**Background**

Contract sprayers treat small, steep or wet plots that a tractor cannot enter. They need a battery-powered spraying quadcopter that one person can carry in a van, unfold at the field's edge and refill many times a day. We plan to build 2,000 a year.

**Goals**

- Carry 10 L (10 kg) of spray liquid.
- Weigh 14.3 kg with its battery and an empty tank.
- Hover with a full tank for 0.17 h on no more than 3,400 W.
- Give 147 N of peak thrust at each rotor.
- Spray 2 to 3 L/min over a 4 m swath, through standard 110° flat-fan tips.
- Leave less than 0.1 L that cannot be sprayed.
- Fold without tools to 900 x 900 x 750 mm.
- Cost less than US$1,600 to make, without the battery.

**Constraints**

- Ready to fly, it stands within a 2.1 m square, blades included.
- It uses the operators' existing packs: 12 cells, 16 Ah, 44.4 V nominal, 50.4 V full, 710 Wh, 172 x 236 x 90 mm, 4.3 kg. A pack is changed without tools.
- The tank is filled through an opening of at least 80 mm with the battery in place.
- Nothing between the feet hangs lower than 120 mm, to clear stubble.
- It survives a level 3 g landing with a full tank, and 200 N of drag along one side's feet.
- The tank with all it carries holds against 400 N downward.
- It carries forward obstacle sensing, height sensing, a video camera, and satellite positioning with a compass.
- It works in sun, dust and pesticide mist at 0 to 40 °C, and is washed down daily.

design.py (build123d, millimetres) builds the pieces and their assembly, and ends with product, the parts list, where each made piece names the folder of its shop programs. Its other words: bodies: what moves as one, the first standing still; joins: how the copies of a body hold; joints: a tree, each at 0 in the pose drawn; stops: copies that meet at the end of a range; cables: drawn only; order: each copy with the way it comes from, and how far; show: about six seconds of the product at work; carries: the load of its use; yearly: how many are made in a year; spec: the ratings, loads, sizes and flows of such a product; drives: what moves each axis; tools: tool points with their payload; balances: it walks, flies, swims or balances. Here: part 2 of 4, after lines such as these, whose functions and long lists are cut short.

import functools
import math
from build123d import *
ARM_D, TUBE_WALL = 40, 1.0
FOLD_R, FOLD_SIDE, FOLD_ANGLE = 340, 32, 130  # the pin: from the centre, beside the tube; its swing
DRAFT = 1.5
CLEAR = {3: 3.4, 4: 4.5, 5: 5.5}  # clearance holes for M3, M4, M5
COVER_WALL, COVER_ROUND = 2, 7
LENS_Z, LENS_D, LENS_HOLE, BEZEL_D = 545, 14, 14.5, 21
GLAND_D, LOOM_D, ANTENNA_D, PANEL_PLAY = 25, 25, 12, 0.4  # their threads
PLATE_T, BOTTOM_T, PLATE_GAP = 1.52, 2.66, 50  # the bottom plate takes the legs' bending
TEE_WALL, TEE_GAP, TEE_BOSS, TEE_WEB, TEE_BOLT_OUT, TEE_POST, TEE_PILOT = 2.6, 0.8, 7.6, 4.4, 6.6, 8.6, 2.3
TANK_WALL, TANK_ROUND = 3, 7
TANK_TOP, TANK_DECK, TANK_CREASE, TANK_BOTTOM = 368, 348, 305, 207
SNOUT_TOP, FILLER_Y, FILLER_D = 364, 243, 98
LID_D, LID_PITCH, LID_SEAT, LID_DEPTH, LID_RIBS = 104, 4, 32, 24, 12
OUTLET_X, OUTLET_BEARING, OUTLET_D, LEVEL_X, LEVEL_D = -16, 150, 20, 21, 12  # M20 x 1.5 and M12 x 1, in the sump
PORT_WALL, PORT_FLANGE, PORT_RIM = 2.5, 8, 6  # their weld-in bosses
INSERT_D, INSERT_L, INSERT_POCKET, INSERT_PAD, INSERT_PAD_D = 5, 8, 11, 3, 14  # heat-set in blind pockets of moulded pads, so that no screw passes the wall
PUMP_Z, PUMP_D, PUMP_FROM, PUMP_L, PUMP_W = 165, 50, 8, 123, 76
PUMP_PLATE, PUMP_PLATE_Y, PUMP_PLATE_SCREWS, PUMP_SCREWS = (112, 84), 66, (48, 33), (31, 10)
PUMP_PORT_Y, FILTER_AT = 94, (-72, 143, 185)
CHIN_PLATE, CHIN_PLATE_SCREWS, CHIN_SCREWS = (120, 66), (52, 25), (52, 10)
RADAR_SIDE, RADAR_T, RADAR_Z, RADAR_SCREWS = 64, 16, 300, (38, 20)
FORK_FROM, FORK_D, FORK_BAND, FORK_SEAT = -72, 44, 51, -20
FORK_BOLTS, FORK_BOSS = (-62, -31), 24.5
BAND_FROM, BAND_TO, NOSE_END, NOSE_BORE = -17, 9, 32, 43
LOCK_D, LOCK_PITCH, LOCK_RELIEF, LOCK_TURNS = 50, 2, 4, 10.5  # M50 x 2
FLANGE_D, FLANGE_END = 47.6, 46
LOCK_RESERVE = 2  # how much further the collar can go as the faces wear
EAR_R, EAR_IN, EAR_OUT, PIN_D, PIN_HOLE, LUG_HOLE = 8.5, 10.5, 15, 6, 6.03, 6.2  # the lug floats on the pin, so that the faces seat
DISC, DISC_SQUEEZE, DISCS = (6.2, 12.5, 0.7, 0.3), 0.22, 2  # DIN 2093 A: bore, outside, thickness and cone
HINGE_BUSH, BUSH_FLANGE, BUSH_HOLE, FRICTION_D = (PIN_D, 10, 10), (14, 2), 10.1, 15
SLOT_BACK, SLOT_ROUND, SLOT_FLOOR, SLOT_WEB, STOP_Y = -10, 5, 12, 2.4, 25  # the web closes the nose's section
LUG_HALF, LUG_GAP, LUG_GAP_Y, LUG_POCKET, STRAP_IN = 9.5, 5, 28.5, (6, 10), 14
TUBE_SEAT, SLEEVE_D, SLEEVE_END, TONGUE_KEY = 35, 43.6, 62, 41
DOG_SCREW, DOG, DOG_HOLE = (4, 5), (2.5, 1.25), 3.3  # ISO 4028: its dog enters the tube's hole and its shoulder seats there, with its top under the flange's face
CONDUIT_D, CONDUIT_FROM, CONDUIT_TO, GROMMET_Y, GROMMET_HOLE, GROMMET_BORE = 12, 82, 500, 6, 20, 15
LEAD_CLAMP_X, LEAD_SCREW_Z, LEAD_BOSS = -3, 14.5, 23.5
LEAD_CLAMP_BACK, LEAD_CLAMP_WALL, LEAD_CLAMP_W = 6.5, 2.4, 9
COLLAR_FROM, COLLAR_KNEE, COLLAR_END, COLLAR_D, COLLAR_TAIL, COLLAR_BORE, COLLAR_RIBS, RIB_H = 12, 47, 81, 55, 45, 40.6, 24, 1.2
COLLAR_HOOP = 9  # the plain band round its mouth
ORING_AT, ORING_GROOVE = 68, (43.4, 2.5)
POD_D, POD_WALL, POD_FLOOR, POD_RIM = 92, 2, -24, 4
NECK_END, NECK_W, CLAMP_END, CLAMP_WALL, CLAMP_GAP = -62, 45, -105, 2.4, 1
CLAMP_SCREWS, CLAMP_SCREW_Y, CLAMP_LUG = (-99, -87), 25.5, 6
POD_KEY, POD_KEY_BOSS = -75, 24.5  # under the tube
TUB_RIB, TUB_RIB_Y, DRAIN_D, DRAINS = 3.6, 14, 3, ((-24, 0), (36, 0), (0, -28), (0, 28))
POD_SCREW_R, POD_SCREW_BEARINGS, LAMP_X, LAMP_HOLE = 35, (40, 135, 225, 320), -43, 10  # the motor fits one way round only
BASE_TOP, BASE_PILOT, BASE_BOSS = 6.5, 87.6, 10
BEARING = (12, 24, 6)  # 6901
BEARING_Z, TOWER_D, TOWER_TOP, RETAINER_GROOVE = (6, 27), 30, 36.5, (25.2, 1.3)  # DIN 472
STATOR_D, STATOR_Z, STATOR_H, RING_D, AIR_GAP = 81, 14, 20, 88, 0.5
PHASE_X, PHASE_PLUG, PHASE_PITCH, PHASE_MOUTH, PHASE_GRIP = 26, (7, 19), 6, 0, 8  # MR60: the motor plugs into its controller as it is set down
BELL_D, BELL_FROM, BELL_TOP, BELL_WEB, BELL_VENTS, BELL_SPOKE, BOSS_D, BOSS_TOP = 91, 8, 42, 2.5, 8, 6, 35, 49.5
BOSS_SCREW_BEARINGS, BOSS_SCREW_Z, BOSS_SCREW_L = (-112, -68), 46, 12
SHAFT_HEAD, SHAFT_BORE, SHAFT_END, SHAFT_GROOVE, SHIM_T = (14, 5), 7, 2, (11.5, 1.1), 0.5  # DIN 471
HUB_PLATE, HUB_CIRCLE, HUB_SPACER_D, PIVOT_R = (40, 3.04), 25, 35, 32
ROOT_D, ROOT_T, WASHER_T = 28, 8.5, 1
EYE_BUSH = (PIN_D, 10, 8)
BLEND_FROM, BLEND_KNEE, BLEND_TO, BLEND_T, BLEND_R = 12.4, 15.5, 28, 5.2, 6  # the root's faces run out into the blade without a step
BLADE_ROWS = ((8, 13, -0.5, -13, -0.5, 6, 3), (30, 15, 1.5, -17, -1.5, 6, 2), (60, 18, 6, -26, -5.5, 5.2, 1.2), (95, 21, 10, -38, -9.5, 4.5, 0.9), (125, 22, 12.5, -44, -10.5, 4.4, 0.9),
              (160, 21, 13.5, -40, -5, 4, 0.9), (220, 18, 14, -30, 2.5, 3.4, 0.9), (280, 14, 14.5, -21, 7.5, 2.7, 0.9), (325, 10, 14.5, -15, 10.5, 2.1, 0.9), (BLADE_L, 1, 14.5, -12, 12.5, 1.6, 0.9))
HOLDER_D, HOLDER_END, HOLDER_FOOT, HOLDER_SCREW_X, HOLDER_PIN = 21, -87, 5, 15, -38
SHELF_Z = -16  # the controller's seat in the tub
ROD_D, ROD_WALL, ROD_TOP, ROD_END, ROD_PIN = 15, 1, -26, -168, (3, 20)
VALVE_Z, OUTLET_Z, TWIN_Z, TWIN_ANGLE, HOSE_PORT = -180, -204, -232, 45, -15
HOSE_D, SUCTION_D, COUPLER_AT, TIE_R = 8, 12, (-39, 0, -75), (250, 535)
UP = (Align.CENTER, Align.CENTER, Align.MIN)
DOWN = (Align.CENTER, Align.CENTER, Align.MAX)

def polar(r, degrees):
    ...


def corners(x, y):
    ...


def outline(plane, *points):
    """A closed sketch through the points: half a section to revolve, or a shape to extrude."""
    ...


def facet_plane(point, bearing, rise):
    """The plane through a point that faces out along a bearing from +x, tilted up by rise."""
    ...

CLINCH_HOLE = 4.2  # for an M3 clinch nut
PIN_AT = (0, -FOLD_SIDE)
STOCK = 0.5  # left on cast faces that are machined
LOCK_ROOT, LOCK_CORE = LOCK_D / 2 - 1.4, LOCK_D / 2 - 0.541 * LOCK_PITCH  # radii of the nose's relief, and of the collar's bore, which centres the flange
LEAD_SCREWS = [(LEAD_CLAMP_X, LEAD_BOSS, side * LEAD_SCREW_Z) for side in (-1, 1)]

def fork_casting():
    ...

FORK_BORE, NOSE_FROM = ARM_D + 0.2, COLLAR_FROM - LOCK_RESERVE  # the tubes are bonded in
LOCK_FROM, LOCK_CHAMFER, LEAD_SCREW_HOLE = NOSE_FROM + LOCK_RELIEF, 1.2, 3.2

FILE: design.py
def make_fork():
    with BuildPart() as fork:
        add(fork_casting())
        revolve(outline(Plane.XY, (FORK_FROM - 1, 0), (FORK_FROM - 1, 30), (FORK_FROM, 30), (FORK_FROM, FORK_BORE / 2 + 0.5), (FORK_FROM + 0.5, FORK_BORE / 2),
                        (FORK_SEAT, FORK_BORE / 2), (FORK_SEAT, 0)), Axis.X, mode=Mode.SUBTRACT)
        revolve(outline(Plane.XY, (NOSE_END + 1, 0), (NOSE_END + 1, 30), (NOSE_FROM, 30), (NOSE_FROM, LOCK_ROOT), (LOCK_FROM, LOCK_ROOT), (LOCK_FROM, LOCK_D / 2),
                        (NOSE_END - LOCK_CHAMFER, LOCK_D / 2), (NOSE_END, LOCK_D / 2 - LOCK_CHAMFER), (NOSE_END, 0)), Axis.X, mode=Mode.SUBTRACT)  # M50 x 2 and the butting face
        with BuildSketch(Plane.XZ.offset(SLOT_FLOOR)):  # the tongue's slot
            with Locations((SLOT_BACK, 0)):
                RectangleRounded(60, 2 * EAR_IN, SLOT_ROUND, align=(Align.MIN, Align.CENTER))
        extrude(amount=40, mode=Mode.SUBTRACT)
        with Locations((0, -STOP_Y, 0)):  # the face that the tongue's heel meets
            Box(60, 20, 2 * EAR_IN, align=(Align.CENTER, Align.MAX, Align.CENTER), mode=Mode.SUBTRACT)
        with Locations((0, -STOP_Y + 2, EAR_OUT + 2), (0, -STOP_Y + 2, -EAR_OUT - 2)):
            Box(60, 20, 4, align=(Align.CENTER, Align.MAX, Align.CENTER), mode=Mode.SUBTRACT)
        with Locations(PIN_AT):
            Cylinder(PIN_HOLE / 2, 60, mode=Mode.SUBTRACT)
            Cylinder(BUSH_HOLE / 2, 30, align=UP, mode=Mode.SUBTRACT)
        with Locations(*[(x, 0, 0) for x in FORK_BOLTS]):
            Cylinder(2, 60, rotation=(90, 0, 0), mode=Mode.SUBTRACT)  # M4
        with Locations(*LEAD_SCREWS):
            Cylinder(LEAD_SCREW_HOLE / 2, LEAD_BOSS, rotation=(90, 0, 0), align=UP, mode=Mode.SUBTRACT)
    return fork.part


LEAD_CLAMP_R = NOSE_BORE / 2 - 0.75  # the nose's bore where the clamp lies
CONDUIT_Y = LEAD_CLAMP_BACK + LEAD_CLAMP_WALL + CONDUIT_D / 2 - 0.2


def lead_clamp_pins():
    with BuildPart() as pins:
        with GridLocations(0, 2 * LEAD_SCREW_Z, 1, 2):
            Cone(TEE_PILOT / 2 - 0.1, TEE_PILOT / 2 + 0.1, LEAD_CLAMP_R - LEAD_CLAMP_BACK - 3, align=UP)
    return pins.part


def make_lead_clamp():  # a bridge that presses the conduit against the inside of the fork
    with BuildPart() as clamp:
        with BuildSketch():
            SlotOverall(2 * LEAD_SCREW_Z + 7, LEAD_CLAMP_W, rotation=90)
        extrude(amount=LEAD_CLAMP_WALL, taper=DRAFT)
        with GridLocations(0, 2 * LEAD_SCREW_Z, 1, 2):
            Cone(3.3, 3, LEAD_CLAMP_R - LEAD_CLAMP_BACK, align=UP)
        with BuildSketch(Plane.XY.offset(LEAD_CLAMP_WALL)):  # cheeks beside the conduit
            with GridLocations(0, CONDUIT_D + 2, 1, 2):
                RectangleRounded(LEAD_CLAMP_W - 1, 2, 0.6)
        extrude(amount=CONDUIT_D / 2, taper=DRAFT)
        with BuildSketch(Plane.XY.offset(LEAD_CLAMP_WALL)):  # ribs from the cheeks to the bosses
            with GridLocations(0, CONDUIT_D / 2 + LEAD_SCREW_Z - 1, 1, 2):
                Rectangle(2, LEAD_SCREW_Z - CONDUIT_D / 2 - 3)
        extrude(amount=CONDUIT_D / 2 - 1, taper=DRAFT)
        with Locations((0, 0, -LEAD_CLAMP_BACK)):
            Cylinder(LEAD_CLAMP_R, 2 * LEAD_CLAMP_W, rotation=(0, 90, 0), mode=Mode.INTERSECT)
        add(lead_clamp_pins(), mode=Mode.SUBTRACT)
    return clamp.part


def tongue_cores():
    """The sleeve's bore as cast with the grommet's hole, and the gap between the lug's cheeks."""
    with BuildPart() as bore:
        revolve(outline(Plane.XY, (TUBE_SEAT + STOCK, 0), (TUBE_SEAT + STOCK, ARM_D / 2 - 0.9),
                        (SLEEVE_END + STOCK, ARM_D / 2 - 0.3), (SLEEVE_END + 40, ARM_D / 2 - 0.3), (SLEEVE_END + 40, 0)), Axis.X)
        with Locations((NOSE_END - 2, GROMMET_Y, 0)):
            Cone(GROMMET_HOLE / 2 - 0.1, GROMMET_HOLE / 2 + 0.2, TUBE_SEAT - NOSE_END + 3, rotation=(0, 90, 0), align=UP)
    with BuildPart() as gap:
        extrude(outline(Plane.YZ, (-LUG_GAP_Y, LUG_GAP / 2), (-85, LUG_GAP / 2 + 2.2), (-85, -LUG_GAP / 2 - 2.2), (-LUG_GAP_Y, -LUG_GAP / 2)), amount=26, both=True)
        fillet(gap.edges().filter_by(Axis.X).group_by(Axis.Y)[-1], 2)
        with BuildSketch(Plane.XZ.offset(LUG_GAP_Y + 2)):  # cores out the lug's neck
            with Locations((1.5, 0)):
                RectangleRounded(LUG_POCKET[0], LUG_GAP, 2)
        extrude(amount=-LUG_POCKET[1] - 2, taper=2)
    return bore.part, gap.part


@functools.cache
def tongue_casting():
    body, sleeve, reach, half = FLANGE_D / 2 + 0.4, SLEEVE_D / 2 + 0.4, FOLD_SIDE - STOP_Y, LUG_HALF + 0.4
    heel = [tuple(Vector(at).rotate(Axis.Z, FOLD_ANGLE) + Vector(PIN_AT))[:2] for at in ((0, reach), (-15, reach), (-15, reach - 4))]  # lies on the fork's stop when folded
    with BuildPart() as strap:  # it lies inside the thread's root
        extrude(outline(Plane.YZ.offset(0), (-STRAP_IN, 0), (-STRAP_IN - 0.4, half), (-30, half), (-30, -half), (-STRAP_IN - 0.4, -half)), amount=NOSE_END + 2, dir=(1, 0, 0))
        Cylinder(LOCK_ROOT - 0.1, 4 * NOSE_END, rotation=(0, 90, 0), mode=Mode.INTERSECT)
    with BuildPart() as tongue:
        with BuildSketch():
            Polygon((-7.5, -STRAP_IN), (-7, -FOLD_SIDE), *heel, (BAND_TO + 0.5, -STRAP_IN), align=None)
        extrude(amount=half, both=True, taper=math.degrees(math.atan(0.4 / half)))
        add(strap.part)
        revolve(outline(Plane.XY, (NOSE_END - 1.2, 0), (NOSE_END - 0.3, body), (FLANGE_END + 0.3, body), (FLANGE_END + 1, sleeve),
                        (SLEEVE_END + 0.3, sleeve), (SLEEVE_END + STOCK, ARM_D / 2 - 1), (SLEEVE_END, 0)), Axis.X)
        for core in tongue_cores():
            add(core, mode=Mode.SUBTRACT)
    return tongue.part


def make_tongue():
    with BuildPart() as tongue:
        add(tongue_casting())
        revolve(outline(Plane.XY, (SLEEVE_END + 1, 0), (SLEEVE_END + 1, 30), (NOSE_END - 1, 30), (NOSE_END - 1, FLANGE_D / 2), (FLANGE_END - 0.3, FLANGE_D / 2), (FLANGE_END, FLANGE_D / 2 - 0.3), (FLANGE_END, SLEEVE_D / 2),
                        (SLEEVE_END - 0.4, SLEEVE_D / 2), (SLEEVE_END, SLEEVE_D / 2 - 0.4), (SLEEVE_END, FORK_BORE / 2 + 0.5), (SLEEVE_END - 0.5, FORK_BORE / 2),
                        (TUBE_SEAT, FORK_BORE / 2), (TUBE_SEAT, 0)), Axis.X, mode=Mode.SUBTRACT)  # the flange and the tube's seat
        with BuildSketch(Plane.YZ.offset(NOSE_END)):  # the butting face and the lug's flanks
            Rectangle(120, 60)
            with Locations((-STRAP_IN, 0)):
                Rectangle(60, 2 * LUG_HALF, align=(Align.MAX, Align.CENTER), mode=Mode.SUBTRACT)
        extrude(amount=-60, mode=Mode.SUBTRACT)
        with Locations(PIN_AT):
            Cylinder(LUG_HOLE / 2, 60, mode=Mode.SUBTRACT)
        with Locations((TONGUE_KEY, 0)):
            Cylinder(2, 60, rotation=(90, 0, 0), mode=Mode.SUBTRACT)  # M4, for the set screws whose tips key the bonded tube
    return tongue.part


COLLAR_THREAD, COLLAR_STEP, COLLAR_WIDE = NOSE_END + 1, SLEEVE_END + LOCK_RESERVE, SLEEVE_D + 0.6
COLLAR_RELIEF = COLLAR_THREAD + LOCK_RELIEF


def collar_core():
    """The bore as cast, from the mouth to the tail."""
    return [(COLLAR_FROM - STOCK, LOCK_CORE - 0.25), (FLANGE_END - STOCK, LOCK_CORE - 0.8), (FLANGE_END - STOCK, COLLAR_WIDE / 2 - 0.3),
            (COLLAR_STEP - STOCK, COLLAR_WIDE / 2 - 0.7), (COLLAR_STEP - STOCK, COLLAR_BORE / 2 - 0.3), (COLLAR_END, COLLAR_BORE / 2 - 0.8)]


@functools.cache
def collar_casting():
    mouth, hoop, r, tail = COLLAR_FROM - STOCK, COLLAR_FROM + COLLAR_HOOP, COLLAR_D / 2, COLLAR_TAIL / 2
    with BuildPart() as ribs:
        with BuildSketch(Plane.YZ.offset(mouth)):
            with PolarLocations(r - 2, COLLAR_RIBS):
                Rectangle(10, 3.6)
        extrude(amount=COLLAR_END - mouth - 10, taper=0.8)
        revolve(outline(Plane.XY, (mouth, 0), (mouth, r + RIB_H), (COLLAR_KNEE, r - 0.8 + RIB_H), (COLLAR_END - 12, tail + 1), (COLLAR_END - 12, 0)), Axis.X, mode=Mode.INTERSECT)
    with BuildPart() as collar:
        revolve(outline(Plane.XY, (mouth, 0), (mouth, r + RIB_H + 0.1), (hoop, r + RIB_H - 0.1), (hoop + 3, r - 0.3), (COLLAR_KNEE, r - 0.8), (COLLAR_END - 3, tail + 0.8), (COLLAR_END, tail), (COLLAR_END, 0)), Axis.X)
        add(ribs.part)
        revolve(outline(Plane.XY, (mouth, 0), *collar_core(), (COLLAR_END, 0)), Axis.X, mode=Mode.SUBTRACT)
    return collar.part


def make_collar():
    thread, bore, groove, wide = LOCK_D / 2, COLLAR_BORE / 2, ORING_GROOVE[0] / 2, COLLAR_WIDE / 2
    near, far = ORING_AT - ORING_GROOVE[1] / 2, ORING_AT + ORING_GROOVE[1] / 2
    with BuildPart() as collar:
        add(collar_casting())
        revolve(outline(Plane.XY, (COLLAR_FROM - 1, 0), (COLLAR_FROM - 1, 35), (COLLAR_FROM, 35), (COLLAR_FROM, thread + 0.3), (COLLAR_FROM + 0.3, thread), (COLLAR_THREAD, thread),
                        (COLLAR_THREAD, thread + 0.2), (COLLAR_RELIEF, thread + 0.2), (COLLAR_RELIEF, LOCK_CORE), (FLANGE_END, LOCK_CORE), (FLANGE_END, wide), (COLLAR_STEP, wide), (COLLAR_STEP, bore),
                        (near, bore), (near, groove), (far, groove), (far, bore), (COLLAR_END + 1, bore), (COLLAR_END + 1, 0)), Axis.X, mode=Mode.SUBTRACT)
    return collar.part


# ---------------------------------------------------------------- Pod, motor and propeller

POD_SCREWS = [polar(POD_SCREW_R, bearing) for bearing in POD_SCREW_BEARINGS]
HUB_SCREWS = [polar(HUB_CIRCLE / 2, 45 + 90 * k) for k in range(4)]
CLAMP_HOLES = [(x, y) for x in CLAMP_SCREWS for y in (-CLAMP_SCREW_Y, CLAMP_SCREW_Y)]
HOLDER_HOLES = [(-HOLDER_SCREW_X, 0), (HOLDER_SCREW_X, 0)]
CAP_LUG = 5
GATE_PAD = (11, 2.2)  # a flat pad on the rim, where the gate is trimmed off


def tub_body(wall=0):
    """The tub's round bowl and its neck."""
    depth = POD_RIM - POD_FLOOR - wall
    with BuildPart() as neck:
        with BuildSketch(Plane.XY.offset(POD_RIM)):
            RectangleRounded(-NECK_END - wall, NECK_W + 3 - 2 * wall, 5 - wall, align=(Align.MAX, Align.CENTER))
        extrude(amount=-depth, taper=DRAFT)
        chamfer(neck.edges().group_by(Axis.Z)[0], 2.4 - 0.6 * wall)
    with BuildPart() as body:
        with BuildSketch(Plane.XY.offset(POD_RIM)):
            Circle(POD_D / 2 - wall)
        extrude(amount=-depth, taper=DRAFT)
        chamfer(body.edges().group_by(Axis.Z)[0], 3.6 - 0.6 * wall)
        add(neck.part)
    return body.part


def tub_wells(wall):
    """Columns for the motor's screws; with wall, the wells in them."""
    with BuildPart() as wells:
        with Locations(*[(x, y, POD_FLOOR + 1 - wall) for x, y in POD_SCREWS]):
            Cone(5.7 - wall, 5.1 - 0.95 * wall, POD_RIM - POD_FLOOR - 1 - wall, align=UP)
    return wells.part


def clamp_lugs(z, thick):
    with BuildPart() as lugs:
        with BuildSketch(Plane.XY.offset(z)):
            with Locations((sum(CLAMP_SCREWS) / 2, 0)):
                RectangleRounded(CLAMP_SCREWS[1] - CLAMP_SCREWS[0] + 9, 2 * CLAMP_SCREW_Y + 9, 4.5)
        extrude(amount=thick, taper=3)
    return lugs.part


@functools.cache
def tub_casting():
    bore, split_z = ARM_D / 2, -CLAMP_GAP / 2
    with BuildPart() as trough:
        revolve(outline(Plane.XY, (CLAMP_END, 0), (CLAMP_END, bore - 0.5), (CLAMP_END + 1, bore + CLAMP_WALL), (NECK_END + 1.5, bore + CLAMP_WALL), (NECK_END + 1.5, 0)), Axis.X)
        split(bisect_by=Plane.XY.offset(split_z), keep=Keep.BOTTOM)
    with BuildPart() as tub:
        add(tub_body())
        add(trough.part)
        add(clamp_lugs(split_z, -CLAMP_LUG))
        with Locations((POD_KEY, 0, -POD_KEY_BOSS)):
            Cone(4.7, 6, POD_KEY_BOSS + split_z, align=UP)
        with Locations((POD_D / 2 - 1, 0, POD_RIM)):
            Box(2, *GATE_PAD, align=DOWN)
        add(tub_body(POD_WALL), mode=Mode.SUBTRACT)
        with Locations((NECK_END + 5, 0, 0)):
            Cylinder(bore, 60, rotation=(0, -90, 0), align=UP, mode=Mode.SUBTRACT)
        add(neck_step(), mode=Mode.SUBTRACT)
        add(tub_wells(0))
        add(tub_wells(POD_WALL), mode=Mode.SUBTRACT)
        with BuildSketch(Plane.XY.offset(POD_FLOOR + 1)):  # ribs that carry the controller's heat and the rod holder's bosses
            with GridLocations(0, 2 * TUB_RIB_Y, 1, 2):
                Rectangle(2 * HOLDER_SCREW_X, TUB_RIB + 0.5)
            with Locations(*HOLDER_HOLES):
                Rectangle(TUB_RIB + 0.5, POD_D)
                Circle(3.8)
        add(extrude(amount=SHELF_Z - POD_FLOOR - 1, taper=4, mode=Mode.PRIVATE) & tub_body(POD_WALL / 2))
        with Locations((LAMP_X, 0, POD_FLOOR)):
            Cylinder(LAMP_HOLE / 2, 3 * POD_WALL, mode=Mode.SUBTRACT)
        with Locations(*[(x, y, POD_FLOOR) for x, y in DRAINS]):
            Cylinder(DRAIN_D / 2, 3 * POD_WALL, mode=Mode.SUBTRACT)
    return tub.part


def neck_step():
    """The neck's rim lies lower than the bowl's, under the clamp cap."""
    with BuildPart() as step:
        with BuildSketch(Plane.XY.offset(-CLAMP_GAP / 2)):
            with Locations((-30, 0)):
                Rectangle(120, NECK_W + 5, align=(Align.MAX, Align.CENTER))
        extrude(amount=30, taper=-3)
    return step.part


def make_pod_tub():
    with BuildPart() as tub:
        add(tub_casting())
        for holes, d, top, depth in ((POD_SCREWS, CLEAR[3], POD_RIM, 6), (CLAMP_HOLES, 3, 0, 8), (HOLDER_HOLES, 3, SHELF_Z, 8), ([(POD_KEY, 0)], 4, 0, 30)):
            with Locations(*[(x, y, top) for x, y in holes]):
                Cylinder(d / 2, depth, align=DOWN, mode=Mode.SUBTRACT)
    return tub.part


def cap_core():
    """The tube's seat under the cap, and the screw holes."""
    bore, end = ARM_D / 2, -POD_D / 2 - 1
    with BuildPart() as core:
        revolve(outline(Plane.XY, (CLAMP_END - 40, 0), (CLAMP_END - 40, bore), (NECK_END + 3, bore), (end - 4.7, bore - 5), (end - 2.4, 0)), Axis.X)
        with Locations(*CLAMP_HOLES):
            Cone(CLEAR[3] / 2 + 0.2, CLEAR[3] / 2 - 0.1, CAP_LUG, align=UP)
    return core.part


def make_clamp_cap():
    bore, split_z, end = ARM_D / 2, CLAMP_GAP / 2, -POD_D / 2 - 1
    with BuildPart() as cap:
        revolve(outline(Plane.XY, (CLAMP_END, 0), (CLAMP_END, bore - 0.5), (CLAMP_END + 1, bore + CLAMP_WALL), (NECK_END + 4, bore + CLAMP_WALL), (end - 2.5, bore - 4), (end, 0)), Axis.X)
        split(bisect_by=Plane.XY.offset(split_z))
        add(clamp_lugs(split_z, CAP_LUG - split_z))
        with BuildSketch(Plane.XY.offset(split_z)):  # the lid of the tub's neck
            with Locations((NECK_END, 0)):
                RectangleRounded(30, NECK_W + 3, 4, align=(Align.MIN, Align.CENTER))
            Circle(POD_D / 2 + 0.3, mode=Mode.SUBTRACT)
        extrude(amount=2.8)
        add(cap_core(), mode=Mode.SUBTRACT)
    return cap.part


def base_room():
    """The bearings' bore as cast."""
    seat = BEARING[1] / 2
    return [(seat - 0.25, TOWER_TOP), (seat - 1, BEARING_Z[0] + STOCK), (seat - 1.7, BEARING_Z[0] + STOCK), (seat - 1.8, POD_RIM)]


@functools.cache
def base_casting():
    r, pilot, tower = POD_D / 2, BASE_PILOT / 2, TOWER_D / 2
    with BuildPart() as base:
        revolve(outline(Plane.XZ, (pilot - 2.3, POD_RIM), (pilot - 2.1, POD_RIM - 2), (pilot - 0.2, POD_RIM - 2), (pilot, POD_RIM), (r, POD_RIM), (r, BASE_TOP),
                        (tower + 3, BASE_TOP), (tower + 2, BASE_TOP + 1), (tower + 1.7, STATOR_Z + STOCK), (tower + 0.8, STATOR_Z + STOCK), (tower + 0.3, TOWER_TOP),
                        *base_room()), Axis.Z)
        with Locations(*[(x, y, BASE_TOP) for x, y in POD_SCREWS]):
            Cone(3.9, 3.5, BASE_BOSS - BASE_TOP, align=UP)
        with BuildSketch(Plane.XY.offset(POD_RIM)):  # the phase plug's seat
            with Locations((PHASE_X, 0)):
                RectangleRounded(*[side + 0.2 for side in PHASE_PLUG], 2.1)
        extrude(amount=BASE_TOP - POD_RIM, taper=-2, mode=Mode.SUBTRACT)
    return base.part


RETAINER_Z = BEARING_Z[1] + BEARING[2]


def make_motor_base():
    tower, seat, groove = TOWER_D / 2, BEARING[1] / 2, RETAINER_GROOVE[0] / 2
    with BuildPart() as base:
        add(base_casting())
        revolve(outline(Plane.XZ, (0, BEARING_Z[0]), (seat, BEARING_Z[0]), (seat, RETAINER_Z), (groove, RETAINER_Z), (groove, RETAINER_Z + RETAINER_GROOVE[1]),
                        (seat, RETAINER_Z + RETAINER_GROOVE[1]), (seat, TOWER_TOP - 0.4), (seat + 0.4, TOWER_TOP), (tower - 0.5, TOWER_TOP), (tower, TOWER_TOP - 0.5),
                        (tower, STATOR_Z), (tower + 4, STATOR_Z), (tower + 4, TOWER_TOP + 1), (0, TOWER_TOP + 1)), Axis.Z, mode=Mode.SUBTRACT)
        with Locations(*POD_SCREWS):
            Cylinder(1.5, 30, mode=Mode.SUBTRACT)  # M3
    return base.part


RING_TOP = STATOR_Z + STATOR_H + 1
BELL_NOSE, BOSS_T, BELL_BORE = 7.8, 8, BEARING[0] + 0.04  # the shaft is bonded in; its head takes the thrust


def bell_room():
    """The inside of the bell as cast."""
    ring, under = RING_D / 2, BELL_TOP - BELL_WEB
    return [(ring - 0.3, BELL_FROM - STOCK), (ring - 0.8, RING_TOP - STOCK), (ring - 1.3, RING_TOP - STOCK), (ring - 1.5, under - 1), (ring - 2.5, under), (BOSS_D / 2 + 0.5, under),
            (BOSS_D / 2 - 1.5, BOSS_TOP - BOSS_T), (BELL_NOSE + 1.3, BOSS_TOP - BOSS_T), (BELL_NOSE + 0.3, BOSS_TOP - BOSS_T - 1), (BELL_NOSE, RETAINER_Z - STOCK),
            (BEARING[0] / 2 - 0.3, RETAINER_Z - STOCK), (BEARING[0] / 2 - 0.8, BOSS_TOP + STOCK)]


@functools.cache
def bell_casting():
    r = BELL_D / 2
    with BuildPart() as bell:
        revolve(outline(Plane.XZ, *bell_room(), (BOSS_D / 2, BOSS_TOP + STOCK), (BOSS_D / 2 + 0.3, BELL_TOP + 1.5), (BOSS_D / 2 + 2.5, BELL_TOP), (r - 0.5, BELL_TOP), (r + 0.25, BELL_TOP - 0.7),
                        (r + 0.75, BELL_FROM - STOCK)), Axis.Z)
        with BuildSketch(Plane.XY.offset(BELL_TOP - BELL_WEB - 0.5)) as vents:
            Circle(r - 6.5)
            Circle(BOSS_D / 2 + 5, mode=Mode.SUBTRACT)
            with PolarLocations(r / 2, BELL_VENTS, 180 / BELL_VENTS):  # a vent lies under each blade's nut, whichever way the hub is fitted
                Rectangle(r, BELL_SPOKE, mode=Mode.SUBTRACT)
            fillet(vents.vertices(), 3)
        extrude(amount=BELL_WEB + 1, mode=Mode.SUBTRACT)
    return bell.part


BELL_CHAMFER = 1.2
BOSS_SCREWS = [facet_plane((*polar(BEARING[0] / 2 + BOSS_SCREW_L, bearing), BOSS_SCREW_Z), bearing, 0).location for bearing in BOSS_SCREW_BEARINGS]


def make_motor_bell():  # with its magnets, shaft and set screws it is balanced to G6.3, by epoxy putty inside the web
    r, ring, bore = BELL_D / 2, RING_D / 2, BELL_BORE / 2
    with BuildPart() as bell:
        add(bell_casting())
        revolve(outline(Plane.XZ, (0, BELL_FROM - 1), (50, BELL_FROM - 1), (50, BELL_FROM), (ring + 0.4, BELL_FROM), (ring, BELL_FROM + 0.4), (ring, RING_TOP), (BELL_NOSE + 2, RING_TOP),
                        (BELL_NOSE + 2, RETAINER_Z), (bore, RETAINER_Z), (bore, BOSS_TOP - 0.4), (bore + 0.4, BOSS_TOP), (0, BOSS_TOP)), Axis.Z, mode=Mode.SUBTRACT)
        revolve(outline(Plane.XZ, (r, BELL_FROM), (50, BELL_FROM), (50, BOSS_TOP + 1), (0, BOSS_TOP + 1), (0, BOSS_TOP), (r - BELL_CHAMFER, BOSS_TOP), (r - BELL_CHAMFER, BELL_TOP),
                        (r, BELL_TOP - BELL_CHAMFER)), Axis.Z, mode=Mode.SUBTRACT)  # the outside and the hub's seat run true with the shaft
        with Locations(*BOSS_SCREWS):
            Cylinder(1.5, BOSS_SCREW_L + 1, align=DOWN, mode=Mode.SUBTRACT)  # M3
        with Locations(*[(x, y, BOSS_TOP) for x, y in HUB_SCREWS]):
            Cylinder(2, BOSS_T + 1, align=DOWN, mode=Mode.SUBTRACT)  # M4
    return bell.part


CLIP_Z = BEARING_Z[0] - SHIM_T


def make_motor_shaft():
    r, groove, head, bore = BEARING[0] / 2, SHAFT_GROOVE[0] / 2, SHAFT_HEAD[0] / 2, SHAFT_BORE / 2
    top = BOSS_TOP + SHAFT_HEAD[1]
    with BuildPart() as shaft:
        revolve(outline(Plane.XZ, (bore, SHAFT_END), (r - 0.5, SHAFT_END), (r, SHAFT_END + 0.5), (r, CLIP_Z - SHAFT_GROOVE[1]), (groove, CLIP_Z - SHAFT_GROOVE[1]), (groove, CLIP_Z), (r, CLIP_Z),
                        (r, BOSS_TOP), (head, BOSS_TOP), (head, top), (bore, top)), Axis.Z)
    return shaft.part


SPACER_L = BEARING_Z[1] - BEARING_Z[0] - BEARING[2]
OUTER_SPACER, INNER_SPACER = (BEARING[1] - 3, BEARING[1] - 0.2), (BEARING[0] + 0.1, 15)  # bore and outside
SPACER_BELLY = (OUTER_SPACER[0] - 0.6, 1.5)  # keeps the inner spacer in the shaft's way


def make_ring(bore, outside, height):
    with BuildPart() as ring:
        Cylinder(outside / 2, height, align=UP)
        Hole(bore / 2)
    return ring.part


def make_outer_spacer():
    return make_ring(*OUTER_SPACER, SPACER_L)


def make_inner_spacer():
    with BuildPart() as spacer:
        add(make_ring(*INNER_SPACER, SPACER_L))
        with Locations((0, 0, (SPACER_L - SPACER_BELLY[1]) / 2)):
            add(make_ring(INNER_SPACER[0], *SPACER_BELLY))
    return spacer.part


HUB_BORE = SHAFT_HEAD[0] + 0.03  # reamed: the shaft's head centres the lower plate and the spacer, the blades' bolts the upper plate


def make_hub_plate():
    with BuildPart() as plate:
        with BuildSketch() as flat:
            RectangleRounded(2 * PIVOT_R + ROOT_D, HUB_PLATE[0], ROOT_D / 2)
            for holes, d in (([(0, 0)], HUB_BORE), (HUB_SCREWS, CLEAR[4]), ([(-PIVOT_R, 0), (PIVOT_R, 0)], PIN_HOLE)):
                with Locations(*holes):
                    Circle(d / 2, mode=Mode.SUBTRACT)
        extrude(amount=HUB_PLATE[1])
    return plate.part


def make_hub_spacer():
    with BuildPart() as spacer:
        Cylinder(HUB_SPACER_D / 2, ROOT_T + 2 * WASHER_T, align=UP)
        Hole(HUB_BORE / 2)
        with Locations(*HUB_SCREWS):
            Hole(CLEAR[4] / 2)
    return spacer.part


BLADE_SWING = 180 - math.degrees(math.asin((HUB_SPACER_D + ROOT_D) / 2 / PIVOT_R))  # until the root meets the hub's spacer

@functools.cache
def blade(hand):
    """A blade along +x from its pivot. hand 1 turns anticlockwise, seen from above. Blades are paired within 0.1 g, and each propeller is balanced on a mandrel."""
    with BuildPart() as part:
        for x, lead_y, lead_z, trail_y, trail_z, thick, edge in BLADE_ROWS:
            def at(share, lift):
                return hand * (lead_y + share * (trail_y - lead_y)), lead_z + share * (trail_z - lead_z) + lift
            land, rest = edge / 2, thick - edge
            with BuildSketch(Plane.YZ.offset(x)):
                with BuildLine():
                    back = Spline(at(0, land), at(0.1, land + 0.48 * rest), at(0.33, land + 0.7 * rest), at(0.68, land + 0.46 * rest), at(1, land))
                    face = Spline(at(0, -land), at(0.1, -land - 0.24 * rest), at(0.33, -land - 0.3 * rest), at(0.68, -land - 0.16 * rest), at(1, -land))
                    Line(back @ 0, face @ 0)
                    Line(back @ 1, face @ 1)
                make_face()
        loft()
        with BuildSketch() as root:
            Circle(ROOT_D / 2)
            Polygon((0, -ROOT_D / 2), (BLEND_FROM, -ROOT_D / 2), (BLEND_TO, -10), (BLEND_TO, 10), (BLEND_FROM, ROOT_D / 2), (0, ROOT_D / 2), align=None)
        block = extrude(amount=ROOT_T / 2, both=True, taper=1, mode=Mode.PRIVATE)
        with BuildSketch(Plane.XZ, mode=Mode.PRIVATE) as blend:
            with BuildLine():
                Polyline((0, 0), (0, ROOT_T / 2), (BLEND_FROM, ROOT_T / 2))
                RadiusArc((BLEND_FROM, ROOT_T / 2), (BLEND_KNEE, BLEND_T / 2), -BLEND_R)
                Polyline((BLEND_KNEE, BLEND_T / 2), (BLEND_TO, 0.4), (BLEND_TO, 0), (0, 0))
            make_face()
            mirror(about=Plane.XZ)
        add(block & revolve(blend.sketch, Axis.Z, mode=Mode.PRIVATE))
        with BuildSketch(Plane.XY.offset(ROOT_T / 2)):  # cored out from both sides
            Circle(ROOT_D / 2 - 2.6)
            Circle(EYE_BUSH[1] / 2 + 2.6, mode=Mode.SUBTRACT)
        pocket = extrude(amount=-2.5, taper=3, mode=Mode.PRIVATE)
        add([pocket, pocket.mirror(Plane.XY)], mode=Mode.SUBTRACT)
        Cylinder(EYE_BUSH[1] / 2 + 0.05, 2 * ROOT_T, mode=Mode.SUBTRACT)
    return part.part


def make_blade_ccw():
    return blade(1)


def make_blade_cw():
    return blade(-1)


def holder_pins():
    """The rod's bore and the two screw holes."""
    with BuildPart() as pins:
        with Locations((0, 0, POD_FLOOR)):
            Cone(ROD_D / 2 + 0.05, ROD_D / 2 + 0.65, POD_FLOOR - HOLDER_END, align=DOWN)
            with Locations(*HOLDER_HOLES):
                Cone(CLEAR[3] / 2 - 0.05, CLEAR[3] / 2 + 0.1, HOLDER_FOOT, align=DOWN)
    return pins.part


@functools.cache
def holder_moulding():
    with BuildPart() as holder:
        with BuildSketch(Plane.XY.offset(POD_FLOOR)):
            SlotCenterToCenter(2 * HOLDER_SCREW_X, 10)
            Circle(HOLDER_D / 2 + 2.5)
        extrude(amount=-HOLDER_FOOT, taper=3)
        with Locations((0, 0, POD_FLOOR)):
            Cone(HOLDER_D / 2 - 0.6, HOLDER_D / 2 + 0.1, POD_FLOOR - HOLDER_END, align=DOWN)
        add(holder_pins(), mode=Mode.SUBTRACT)
    return holder.part


def make_rod_holder():
    with BuildPart() as holder:
        add(holder_moulding())
        with Locations((0, 0, HOLDER_PIN)):
            Cylinder(ROD_PIN[0] / 2, 2 * HOLDER_D, rotation=(90, 0, 0), mode=Mode.SUBTRACT)
    return holder.part


# ---------------------------------------------------------------- Bought parts

def make_screw(d, length, button=False):  # ISO 4762, or ISO 7380
    head = {3: 5.5, 4: 7.6 if button else 7}[d] / 2
    top = [(head, 0.33), (head - 0.35, 0.88), (1.6, 0.55 * d)] if button else [(head, 0.9 * d), (head - 0.09 * d, d)]
    with BuildPart() as screw:
        revolve(outline(Plane.XZ, (0, -length), (0.38 * d, -length), (d / 2, 0.12 * d - length), (d / 2, 0), (head, 0), *top, (0, top[-1][1])), Axis.Z)
        with BuildSketch(Plane.XY.offset(top[-1][1])):
            RegularPolygon((2.5 if button or d == 3 else 3) / 2, 6, major_radius=False)
        extrude(amount=-0.55 * top[-1][1], mode=Mode.SUBTRACT)
    return screw.part


def make_set_screw(d, length):  # ISO 4026
    with BuildPart() as screw:
        Cylinder(d / 2, length, align=DOWN)
        chamfer(screw.edges().group_by(Axis.Z)[0], 0.12 * d)
        with BuildSketch():
            RegularPolygon(d / 4, 6, major_radius=False)
        extrude(amount=-2, mode=Mode.SUBTRACT)
    return screw.part


def make_dog_screw():
    (d, length), (dog, reach) = DOG_SCREW, DOG
    with BuildPart() as screw:
        revolve(outline(Plane.XZ, (0, -length), (dog / 2, -length), (dog / 2, reach - length), (d / 2, reach + (d - dog) / 2 - length), (d / 2, 0), (0, 0)), Axis.Z)
        with BuildSketch():
            RegularPolygon(d / 4, 6, major_radius=False)
        extrude(amount=-1.5, mode=Mode.SUBTRACT)
    return screw.part


def make_nut(d):
    flats, hexagon, height = {3: (5.5, 2.4, 4), 4: (7, 3.2, 5), 5: (8, 4.7, 6.2)}[d]
    with BuildPart() as nut:
        with BuildSketch():
            RegularPolygon(flats / 2, 6, major_radius=False)
        extrude(amount=hexagon)
        with Locations((0, 0, hexagon)):
            Cone(0.47 * flats, 0.4 * flats, height - hexagon, align=UP)
        Hole(d / 2)
    return nut.part


def make_tapping_screw(length):  # 2.9 mm, for plastics
    with BuildPart() as screw:
        revolve(outline(Plane.XZ, (0, -length), (0.3, -length), (1.45, 2.3 - length), (1.45, 0), (2.75, 0), (2.75, 1.4), (1.8, 2.4), (0, 2.4)), Axis.Z)
        with Locations((0, 0, 2.4)):
            with PolarLocations(0, 2, 0, 180):
                Box(2.9, 0.6, 1.3, align=DOWN, mode=Mode.SUBTRACT)
    return screw.part


def make_clinch_nut():
    with BuildPart() as nut:
        Cylinder(3.15, 1.5, align=UP)
        Cylinder(CLINCH_HOLE / 2, 0.9, align=DOWN)
        Hole(1.5)
    return nut.part


def make_spring_pin(d, length):  # ISO 8752, as fitted
    with BuildPart() as pin:
        Cylinder(d / 2, length)
        chamfer(pin.edges().filter_by(GeomType.CIRCLE), 0.08 * d)
        Hole(0.3 * d)
        Box(d, 0.12 * d, length, align=(Align.MIN, Align.CENTER, Align.CENTER), mode=Mode.SUBTRACT)
    return pin.part


SHOULDER_THREAD, SHOULDER_NECK, HINGE_SHOULDER, BLADE_SHOULDER = 9.5, 2.4, 35, 16


def make_shoulder_bolt(length):  # ISO 7379, 6 mm on M5; the shoulder ends on z = 0
    head, relief = 4.5, 2
    with BuildPart() as screw:
        with Locations((0, 0, length + head)):
            Cylinder(5, head, align=DOWN)
        chamfer(screw.edges().group_by(Axis.Z)[-1], 0.4)
        with BuildSketch(Plane.XY.offset(length + head)):
            RegularPolygon(1.5, 6, major_radius=False)
        extrude(amount=-2.4, mode=Mode.SUBTRACT)
        with Locations((0, 0, length)):
            Cylinder(0.47 * PIN_D, relief, align=DOWN)
        Cylinder(PIN_D / 2, length - relief, align=UP)
        chamfer(screw.edges().group_by(Axis.Z)[0], 0.03 * PIN_D)
        Cylinder(3.86 / 2, SHOULDER_NECK, align=DOWN)
        with Locations((0, 0, -SHOULDER_NECK)):
            Cylinder(2.5, SHOULDER_THREAD - SHOULDER_NECK, align=DOWN)
        chamfer(screw.edges().group_by(Axis.Z)[0], 0.48)
    return screw.part


def make_disc_spring():  # unloaded
    bore, outside, thick, cone = DISC
    with BuildPart() as disc:
        revolve(outline(Plane.XZ, (outside / 2, 0), (outside / 2, thick), (bore / 2, thick + cone), (bore / 2, cone)), Axis.Z)
    return disc.part


def make_hinge_bush():  # origin under its flange
    (bore, outside, length), (flange, thick) = HINGE_BUSH, BUSH_FLANGE
    with BuildPart() as bush:
        add(barrel((outside, thick - length, 0), (flange, 0, thick), bore=bore))
        rims = bush.edges().filter_by(GeomType.CIRCLE).group_by(Axis.Z)
        chamfer(rims[0] + rims[-1], 0.3)
    return bush.part


def make_eye_bush():
    return make_ring(EYE_BUSH[0] + 0.03, *EYE_BUSH[1:])


def make_inner_ring():
    return make_ring(BEARING[0], 15.8, BEARING[2])


def make_outer_ring():
    r, w = BEARING[1] / 2, BEARING[2]
    with BuildPart() as ring:
        revolve(outline(Plane.XZ, (r, 0), (r, w), (r - 1.9, w), (r - 1.9, w - 0.3), (8, w - 0.3), (8, 0.3), (r - 1.9, 0.3), (r - 1.9, 0)), Axis.Z)
    return ring.part


def make_circlip(groove, thick, width, lug, gap):
    """DIN 471 with a positive width, DIN 472 with a negative one."""
    radii = sorted((groove / 2, groove / 2 + width)), sorted((groove / 2, groove / 2 + lug))
    with BuildPart() as clip:
        with BuildSketch():
            Circle(radii[1][1])
            Circle(radii[1][0], mode=Mode.SUBTRACT)
            Rectangle(gap + 7, groove, align=(Align.CENTER, Align.MAX), mode=Mode.INTERSECT)
        with BuildSketch():
            Circle(radii[0][1])
            Circle(radii[0][0], mode=Mode.SUBTRACT)
        extrude(amount=thick)
        Box(gap, groove, 3 * thick, align=(Align.CENTER, Align.MAX, Align.CENTER), mode=Mode.SUBTRACT)
        reach = groove / 2 + lug / 2
        with PolarLocations(reach, 2, -90 - (half := math.degrees(math.asin((gap / 2 + 1.75) / reach))), 4 * half):
            Hole(0.85)
    return clip.part


def make_o_ring():
    with BuildPart() as ring:
        Torus(ARM_D / 2 + 1, 1)
    return ring.part


def make_stator():  # 36 wound teeth on a light hub
    with BuildPart() as stator:
        with BuildSketch(Plane.XY.offset(STATOR_Z)):
            Circle(29)
            with PolarLocations(STATOR_D / 2 - 6.1, 36):
                Rectangle(12, 3)
            with PolarLocations(21.5, 6, 30):
                Circle(4, mode=Mode.SUBTRACT)
            Circle(TOWER_D / 2 + 0.04, mode=Mode.SUBTRACT)
        extrude(amount=STATOR_H)
        with BuildSketch(Plane.XY.offset(STATOR_Z - 3)):
            with PolarLocations(34.2, 36):
                Rectangle(9, 4.8)
        extrude(amount=STATOR_H + 6)
    return stator.part


def make_magnet_ring():  # 42 magnets in a steel yoke
    with BuildPart() as ring:
        with BuildSketch(Plane.XY.offset(STATOR_Z - 1)):
            Circle(RING_D / 2 - 0.04)
            Circle(RING_D / 2 - 1.3, mode=Mode.SUBTRACT)
            with PolarLocations(STATOR_D / 2 + AIR_GAP + 1, 42):
                Rectangle(2, 5)
        extrude(amount=STATOR_H + 2)
    return ring.part


ESC_SIZE = (36, 68, 13)


def make_motor_controller():  # heat spreader, board, transistors, capacitors and the motor's socket
    mouth = PHASE_MOUTH - SHELF_Z
    with BuildPart() as esc:
        with BuildSketch():
            RectangleRounded(*ESC_SIZE[:2], 3)
            RectangleRounded(PHASE_X + PHASE_PLUG[0] / 2 + 1.2, PHASE_PLUG[1] + 2.4, 3.2, align=(Align.MIN, Align.CENTER))
        extrude(amount=4.5)
        with BuildSketch(Plane.XY.offset(mouth)):
            with Locations((PHASE_X, 0)):
                RectangleRounded(*[side + 2.4 for side in PHASE_PLUG], 3.2)
        extrude(amount=-mouth)
        with BuildSketch(Plane.XY.offset(mouth)):
            with Locations((PHASE_X, 0)):
                RectangleRounded(*[side - 0.02 for side in PHASE_PLUG], 2)
        extrude(amount=-PHASE_GRIP - 1, mode=Mode.SUBTRACT)
        with Locations((0, 0, 4.5)):
            with GridLocations(8, 9, 2, 3):
                Box(5, 6, 1.5, align=UP)
            with Locations((4 - ESC_SIZE[0] / 2, 0)):
                Box(8, 32, ESC_SIZE[2] - 4.5, align=UP)  # terminals
            with Locations((2, -26, 4), (2, 26, 4)):
                Cylinder(5, 26, rotation=(0, 90, 0))
    return esc.part


def make_phase_plug():  # its flange lies on the motor's base
    with BuildPart() as plug:
        with BuildSketch(Plane.XY.offset(BASE_TOP)):
            RectangleRounded(*PHASE_PLUG, 2)
        extrude(amount=PHASE_MOUTH - PHASE_GRIP - BASE_TOP)
        chamfer(plug.edges().group_by(Axis.Z)[0], 1)
        with BuildSketch(Plane.XY.offset(BASE_TOP)):
            RectangleRounded(*[side + 3 for side in PHASE_PLUG], 3)
        extrude(amount=1.2)
    return plug.part


def make_lamp():
    with BuildPart() as lamp:
        with BuildSketch():
            RectangleRounded(26, 30, 6)
        extrude(amount=-9, taper=10)
        chamfer(lamp.edges().group_by(Axis.Z)[0], 2)
        for turn, reach, flutes in ((0, 13, 5), (90, 15, 4), (180, 13, 5), (270, 15, 4)):
            with Locations(Rot(0, 0, turn) * Pos(reach + 0.5, 0, -1) * Rot(0, 10, 0)):
                with GridLocations(0, 3.6, 1, flutes):
                    Cylinder(1.3, 9, align=DOWN, mode=Mode.SUBTRACT)
        Cylinder(LAMP_HOLE / 2 - 0.1, 5, align=UP)
    return lamp.part


def barrel(*steps, bore=0):
    """A turned shape along z from (diameter, from, to) steps."""
    with BuildPart() as part:
        for d, low, high in steps:
            with Locations((0, 0, low)):
                Cylinder(d / 2, high - low, align=UP)
        if bore:
            Hole(bore / 2)
    return part.part


def make_nozzle_body():  # origin at the anti-drip valve; the hose enters beside the rod
    socket, port = ROD_END - VALVE_Z, 24
    with BuildPart() as body:
        add(barrel((20, socket - 4, port), (15, OUTLET_Z - VALVE_Z, socket), (19, OUTLET_Z - VALVE_Z, OUTLET_Z - VALVE_Z + 4)))
        add(barrel((18, 0, 20), (26, 17, 22), (30, 22, 33), (16, 33, 46)), rotation=(0, -90, 0))
        with Locations(Rot(0, -90, 0) * Pos(0, 0, 27.5)):
            with PolarLocations(15.3, 8):
                Box(3, 3, 11)
        with Locations((HOSE_PORT, 0, 0)):
            Cylinder(6, port, align=UP)
        with Locations((HOSE_PORT, 0, port)):
            Hole(HOSE_D / 2, 12)
        with Locations((0, 0, port)):
            Hole(ROD_D / 2 + 0.05, port - socket)
        with Locations((HOSE_PORT, 0, 0)):
            Cylinder(2.5, port, align=UP, mode=Mode.SUBTRACT)
        Cylinder(2.5, -HOSE_PORT + 2, rotation=(0, -90, 0), align=UP, mode=Mode.SUBTRACT)
        with Locations((0, 0, 2.5)):  # the outlet's way ends blind under the rod's socket
            Cylinder(2.5, 40, align=DOWN, mode=Mode.SUBTRACT)
    return body.part


CAP_DEPTH, TWIN_REACH = 14, 24


def bayonet_cap():
    with BuildPart() as cap:
        revolve(outline(Plane.XZ, (0, -CAP_DEPTH), (9, -CAP_DEPTH), (13.5, -8), (13.5, 4), (12, 6), (9.5, 6), (9.5, 0), (0, 0)), Axis.Z)
        with Locations((0, 0, -2)):
            Box(5, 34, 12)
            with PolarLocations(13.3, 6):
                Box(2, 2.5, 10)
        Cylinder(9.5, 10, align=UP, mode=Mode.SUBTRACT)
    return cap.part


def make_nozzle_cap():
    with BuildPart() as cap:
        add(bayonet_cap())
        Hole(5)
    return cap.part


def make_nozzle_tip():  # flat fan, with its mesh
    with BuildPart() as tip:
        add(barrel((10, -CAP_DEPTH - 5, 0)))
        Hole(2.5, CAP_DEPTH + 1)
        with Locations((0, 0, -CAP_DEPTH - 5)):
            Box(1.2, 12, 9, mode=Mode.SUBTRACT)
    return tip.part


TWIN_OUTLETS = [Pos(0, 0, TWIN_Z - OUTLET_Z) * Rot(side * TWIN_ANGLE, 0, 0) * Pos(0, 0, -TWIN_REACH) for side in (-1, 1)]


def make_twin_adapter():
    with BuildPart() as twin:
        add(bayonet_cap())
        add(barrel((16, TWIN_Z - OUTLET_Z - 1, -CAP_DEPTH)))
        with Locations(*TWIN_OUTLETS):
            Cylinder(7.5, TWIN_REACH + 2, align=UP)
            Cylinder(9.5, 4, align=UP)
        with Locations(*TWIN_OUTLETS):
            Cylinder(2.4, TWIN_REACH + 1, align=UP, mode=Mode.SUBTRACT)
        Hole(2.6, OUTLET_Z - TWIN_Z)
    return twin.part


def make_coupler():
    return barrel((14, -19, -4), (10, -4, 4), (14, 4, 19), bore=HOSE_D)


BRANCH_PITCH, BRANCH_L, BRANCH_LAP = 14, 19, 4  # the three barrels overlap round the cross passage


def make_branch():  # push-in Y: one hose in from -z, two out to +z
    with BuildPart() as branch:
        with Locations((0, 0, BRANCH_LAP)):
            Cylinder(7.2, BRANCH_L + BRANCH_LAP, align=DOWN)
        with Locations((-BRANCH_PITCH / 2, 0, -BRANCH_LAP), (BRANCH_PITCH / 2, 0, -BRANCH_LAP)):
            Cylinder(7.3, BRANCH_L + BRANCH_LAP, align=UP)
        Cylinder(HOSE_D / 2, BRANCH_L, align=DOWN, mode=Mode.SUBTRACT)
        with Locations((-BRANCH_PITCH / 2, 0, 0), (BRANCH_PITCH / 2, 0, 0)):
            Cylinder(HOSE_D / 2, BRANCH_L, align=UP, mode=Mode.SUBTRACT)
        Box(BRANCH_PITCH, 5, 4, mode=Mode.SUBTRACT)
    return branch.part


def make_flow_meter():
    with BuildPart() as meter:
        add(barrel((14, -25, -12), (18, -12, 12), (14, 12, 25), bore=HOSE_D))
        add(barrel((HOSE_D + 1, -12, 12), bore=5))
    return meter.part


FILTER_INLET = (20, 20)  # along the filter, and how far the elbow stands out


def make_line_filter():
    along, reach = FILTER_INLET
    with BuildPart() as strainer:
        add(barrel((18, -22, -13), (28, -13, 4), (31, 4, 9), (18, 9, along + 9)))
        with Locations((0, 0, along)):
            Cylinder(9, reach, rotation=(90, 0, 0), align=UP)
            Cylinder(SUCTION_D / 2, reach, rotation=(90, 0, 0), align=UP, mode=Mode.SUBTRACT)
        add(barrel((SUCTION_D, -22, -10), (8, -10, along + 4)), mode=Mode.SUBTRACT)
    return strainer.part


OUTLET_DROP, OUTLET_REACH = 23, 26


def make_tank_boss(d):  # its flange is spin-welded under the sump, and its spigot ends flush with the floor
    return barrel((d + 2 * PORT_WALL - 0.2, -TANK_WALL, 0), (d + 2 * PORT_WALL + PORT_FLANGE, 0, 3), (d + 2 * PORT_WALL, 3, PORT_RIM), bore=d)


def make_tank_outlet():  # a strainer whose slots reach down to the sump's floor, and a swivel elbow; unscrewed, it drains the tank
    strainer = 7
    with BuildPart() as outlet:
        add(barrel((OUTLET_D - 3, -TANK_WALL - strainer - 1.5, 0), (OUTLET_D, -TANK_WALL, PORT_RIM), (19, PORT_RIM, OUTLET_DROP + 10)))
        add(hexagon(26, PORT_RIM, 6))
        with Locations((0, 0, OUTLET_DROP)):
            Cylinder(9, OUTLET_REACH, rotation=(0, 90, 0), align=UP)
            Cylinder(SUCTION_D / 2, OUTLET_REACH, rotation=(0, 90, 0), align=UP, mode=Mode.SUBTRACT)
        with Locations((0, 0, -TANK_WALL - strainer)):
            Cylinder(6.5, TANK_WALL + strainer + OUTLET_DROP + 7, align=UP, mode=Mode.SUBTRACT)
            with PolarLocations(0, 5, 0, 180):
                Box(30, 2, strainer, align=UP, mode=Mode.SUBTRACT)
    return outlet.part


def make_filler_ring():  # its flange is spin-welded to the tank
    return barrel((FILLER_D - 0.4, -TANK_WALL, 0), (LID_D + 8, 0, 3), (LID_D, 3, LID_SEAT), bore=FILLER_D - 4)


def make_filler_cap():  # with its gasket and breather; origin on the ring's rim
    bore = LID_D / 2
    with BuildPart() as cap:
        revolve(outline(Plane.XZ, (0, 9), (9, 9), (11, 4.5), (bore + 1, 4.5), (bore + 3, 2.5), (bore + 3.6, -LID_DEPTH), (0, -LID_DEPTH)), Axis.Z)
        with BuildSketch(Plane.XY.offset(-LID_DEPTH)):
            with PolarLocations(bore + 3.6, LID_RIBS):
                RectangleRounded(6, 3.6, 1.4)
        extrude(amount=LID_DEPTH, taper=1)
        Cylinder(bore, LID_DEPTH, align=DOWN, mode=Mode.SUBTRACT)
        Hole(1.25)
    return cap.part


PROBE_TAIL = 18


def make_level_sensor():
    with BuildPart() as probe:
        add(barrel((8, -30, 0), (LEVEL_D, -TANK_WALL, PORT_RIM), (8, PORT_RIM, PROBE_TAIL)))
        add(hexagon(17, PORT_RIM, 5))
    return probe.part


def make_insert():  # M4, brass
    return barrel((INSERT_D, -INSERT_L, 0), bore=4)


FOOT_T = 3
PUMP_TOP = TANK_BOTTOM - INSERT_PAD - PLATE_T - PUMP_Z


def make_pump_body():  # its axis is y
    head = PUMP_FROM + 0.6 * PUMP_L
    with BuildPart() as pump:
        with BuildSketch(Plane.XZ.offset(-PUMP_FROM)):
            Circle(PUMP_D / 2)
        extrude(amount=PUMP_FROM - head)
        chamfer(pump.edges().group_by(Axis.Y)[0], 2)
        with BuildSketch(Plane.XZ.offset(-head)):
            RectangleRounded(PUMP_D + 2, PUMP_D + 2, 12)
        extrude(amount=head - PUMP_FROM - PUMP_L)
        with BuildSketch(Plane.XZ.offset(-PUMP_FROM - 3)):  # tie screws
            with PolarLocations(PUMP_D / 2 - 1, 3, -30):
                Circle(3.5)
        extrude(amount=PUMP_FROM - head)
        with BuildSketch(Plane.XZ.offset(-PUMP_FROM)):  # the end cover's screws, in their wells
            with PolarLocations(PUMP_D / 2 - 6.5, 3, -30):
                Circle(3.2)
                Circle(2.6, mode=Mode.SUBTRACT)
                RegularPolygon(1.2, 6)
        extrude(amount=-2, mode=Mode.SUBTRACT)
        for y in (PUMP_FROM + 9, head - 12):  # the covers' seams
            with BuildSketch(Plane.XZ.offset(-y)):
                Circle(PUMP_D)
                Circle(PUMP_D / 2 - 0.6, mode=Mode.SUBTRACT)
            extrude(amount=0.8, mode=Mode.SUBTRACT)
        with Locations((0, PUMP_PLATE_Y, PUMP_TOP)):
            Box(2 * PUMP_SCREWS[0] + 12, 2 * PUMP_SCREWS[1] + 14, FOOT_T, align=DOWN)
            Box(36, 2 * PUMP_SCREWS[1] + 14, PUMP_TOP - 10, align=DOWN)
            with Locations(*corners(*PUMP_SCREWS)):
                Hole(CLEAR[3] / 2, FOOT_T)
        with Locations((0, PUMP_PORT_Y, 0)):
            Cylinder(8.5, PUMP_W, rotation=(0, 90, 0))
            Cylinder(SUCTION_D / 2, PUMP_W, rotation=(0, -90, 0), align=UP, mode=Mode.SUBTRACT)
            Cylinder(HOSE_D / 2, PUMP_W, rotation=(0, 90, 0), align=UP, mode=Mode.SUBTRACT)
        with Locations((0, PUMP_FROM, 0)):
            add(barrel((8.1, 0, 14), (30, 14, 52), (8.1, 52, 60), (28, 60, 76)), rotation=(-90, 0, 0), mode=Mode.SUBTRACT)
    return pump.part


def make_pump_rotor():  # shaft, magnet rotor and the eccentric that works the diaphragm
    with BuildPart() as rotor:
        with Locations((0, PUMP_FROM, 0)):
            add(barrel((8, 0, 75.9), (29, 16, 50)), rotation=(-90, 0, 0))
        with Locations((2, PUMP_FROM + 68, 0)):
            Cylinder(11, 8, rotation=(90, 0, 0))
    return rotor.part


def radar_case(size, screws, clear):
    with BuildPart() as case:
        with BuildSketch():
            RectangleRounded(*size[:2], 5)
        extrude(amount=size[2])
        chamfer(case.edges().group_by(Axis.Z)[-1], 1)
        with BuildSketch():
            with Locations((0, -screws[1]), (0, screws[1])):
                SlotCenterToCenter(2 * screws[0], 11)
            with Locations(*corners(*screws)):
                Circle(clear / 2, mode=Mode.SUBTRACT)
        extrude(amount=FOOT_T)
    return case.part


RADAR_GLAND = (RADAR_SIDE / 2 + 8, 10, 9)
CHIN_RADAR = (94, 52, 20)


def make_obstacle_radar():
    with BuildPart() as radar:
        add(radar_case((RADAR_SIDE, RADAR_SIDE, RADAR_T), RADAR_SCREWS, CLEAR[4]))
        with Locations(RADAR_GLAND):
            Cylinder(4, 10, rotation=(0, -90, 0), align=UP)
        with Locations((0, 0, RADAR_T)):
            Box(RADAR_SIDE - 8, RADAR_SIDE - 8, 1.5, align=DOWN, mode=Mode.SUBTRACT)
    return radar.part


def make_radome():
    with BuildPart() as radome:
        Box(RADAR_SIDE - 8, RADAR_SIDE - 8, 1.5, align=DOWN)
    return radome.part


def make_height_radar():
    return radar_case(CHIN_RADAR, CHIN_SCREWS, CLEAR[3])


def make_camera():  # origin on the shell's face
    with BuildPart() as camera:
        with BuildSketch():
            RectangleRounded(BEZEL_D, BEZEL_D, 7)
        extrude(amount=4)
        chamfer(camera.edges().group_by(Axis.Z)[-1], 1.2)
        Cylinder(LENS_D / 2, 30, align=DOWN)
        with Locations((0, 0, 4)):
            Cone(3, 6, 2, align=DOWN, mode=Mode.SUBTRACT)
    return camera.part


def make_panel_nut(thread, flats, height):
    with BuildPart() as nut:
        with BuildSketch():
            RegularPolygon(flats / 2, 6, major_radius=False)
        extrude(amount=height)
        Hole(thread / 2)
    return nut.part


GLAND_H, GLAND_THREAD, GLAND_FLATS, GLAND_RING, MAIN_LEAD_D, GLAND_PITCH = 30, 9, 30, 1, 6.5, 8  # M25 x 1.5
GLAND_HEX, GLAND_NECK, GLAND_SEAL, GLAND_BORE, GLAND_NUT = 7.2, 25.8, 21.6, 17, (32, 6)


def hexagon(flats, z, height):
    with BuildPart() as nut:
        with Locations((0, 0, z)):
            Cylinder(0.578 * flats, height, align=UP)
        chamfer(nut.faces().sort_by(Axis.Z)[-1].edges(), 0.05 * flats)
        with BuildSketch(Plane.XY.offset(z)):
            RegularPolygon(flats / 2, 6, major_radius=False)
        extrude(amount=height, mode=Mode.INTERSECT)
    return nut.part


def make_gland_body():
    r, top, end, bore = GLAND_D / 2, 0.66 * GLAND_H, -GLAND_THREAD, GLAND_BORE / 2 + 0.4
    with BuildPart() as body:
        add(hexagon(GLAND_FLATS, GLAND_RING, GLAND_HEX - GLAND_RING))
        revolve(outline(Plane.XZ, (0, end), (r - 0.7, end), (r, end + 0.7), (r, GLAND_RING + 0.5), (GLAND_NECK / 2, GLAND_RING + 0.5), (GLAND_NECK / 2, top), (0, top)), Axis.Z)
        revolve(outline(Plane.XZ, (0, end - 1), (bore, end - 1), (bore, GLAND_HEX), (GLAND_SEAL / 2, GLAND_HEX), (GLAND_SEAL / 2, top + 1), (0, top + 1)), Axis.Z, mode=Mode.SUBTRACT)
    return body.part


def make_gland_seal():  # with a hole for each main lead, and the ring under the hexagon
    bore, outside, top = GLAND_BORE / 2, GLAND_SEAL / 2 - 0.05, 0.93 * GLAND_H
    with BuildPart() as seal:
        revolve(outline(Plane.XZ, (0, GLAND_HEX), (outside, GLAND_HEX), (outside, 0.7 * GLAND_H), (bore + 0.6, top), (0, top)), Axis.Z)
        with GridLocations(0, GLAND_PITCH, 1, 2):
            Hole(MAIN_LEAD_D / 2)
        add(make_ring(GLAND_D + 0.2, GLAND_FLATS, GLAND_RING))
    return seal.part


def make_gland_dome():
    low, mouth, r, knee, thread = GLAND_HEX + 1, GLAND_BORE / 2 + 0.7, 0.48 * GLAND_FLATS, 0.7 * GLAND_H, GLAND_NECK / 2 + 0.05
    with BuildPart() as nut:
        add(hexagon(GLAND_FLATS, low, 0.64 * GLAND_H - low))
        with BuildSketch(Plane.XZ):
            with BuildLine():
                Polyline((0, low), (r, low), (r, knee))
                RadiusArc((r, knee), (mouth + 0.5, GLAND_H), -0.42 * GLAND_FLATS)
                Polyline((mouth + 0.5, GLAND_H), (0, GLAND_H), (0, low))
            make_face()
        revolve(axis=Axis.Z)
        revolve(outline(Plane.XZ, (0, low - 1), (thread, low - 1), (thread, 0.67 * GLAND_H), (GLAND_SEAL / 2, knee + 0.1), (mouth, 0.93 * GLAND_H), (mouth, GLAND_H + 1), (0, GLAND_H + 1)),
                Axis.Z, mode=Mode.SUBTRACT)
    return nut.part


def make_gland_nut():  # where it sits, behind the shell's wall
    with BuildPart() as nut:
        add(hexagon(GLAND_NUT[0], COVER_WALL, GLAND_NUT[1]), rotation=(180, 0, 0))
        Cylinder(GLAND_D / 2 + 0.05, 4 * GLAND_H, mode=Mode.SUBTRACT)
    return nut.part


SOCKET_TAIL, SOCKET_FLANGE, SOCKET_NOSE, PLUG_SLIMMER = 9, 3, 12, 2


def make_panel_socket(d):  # sealed and keyed; origin on the shell's face
    with BuildPart() as socket:
        add(barrel((d, -SOCKET_TAIL, 0), (d + 5, 0, SOCKET_FLANGE), (d - PLUG_SLIMMER, SOCKET_FLANGE, SOCKET_NOSE)))
        with BuildSketch(Plane.XY.offset(SOCKET_NOSE)):
            Circle(d / 2 - PLUG_SLIMMER - 0.5)
            with Locations((d / 2 - PLUG_SLIMMER - 0.5, 0)):
                Rectangle(2, 1.5, mode=Mode.SUBTRACT)
        extrude(amount=-6, mode=Mode.SUBTRACT)
    return socket.part


def plug_length(d):
    return SOCKET_NOSE + d + 2


def make_cable_plug(d):  # coupling ring and backshell, where they sit on the socket
    with BuildPart() as plug:
        add(barrel((d + 3, SOCKET_FLANGE + 1, SOCKET_NOSE + 3), (d - 1, SOCKET_NOSE + 3, plug_length(d))))
        chamfer(plug.edges().group_by(Axis.Z)[-1], 0.1 * d)
        Cylinder((d - PLUG_SLIMMER) / 2, SOCKET_NOSE, align=UP, mode=Mode.SUBTRACT)
    return plug.part
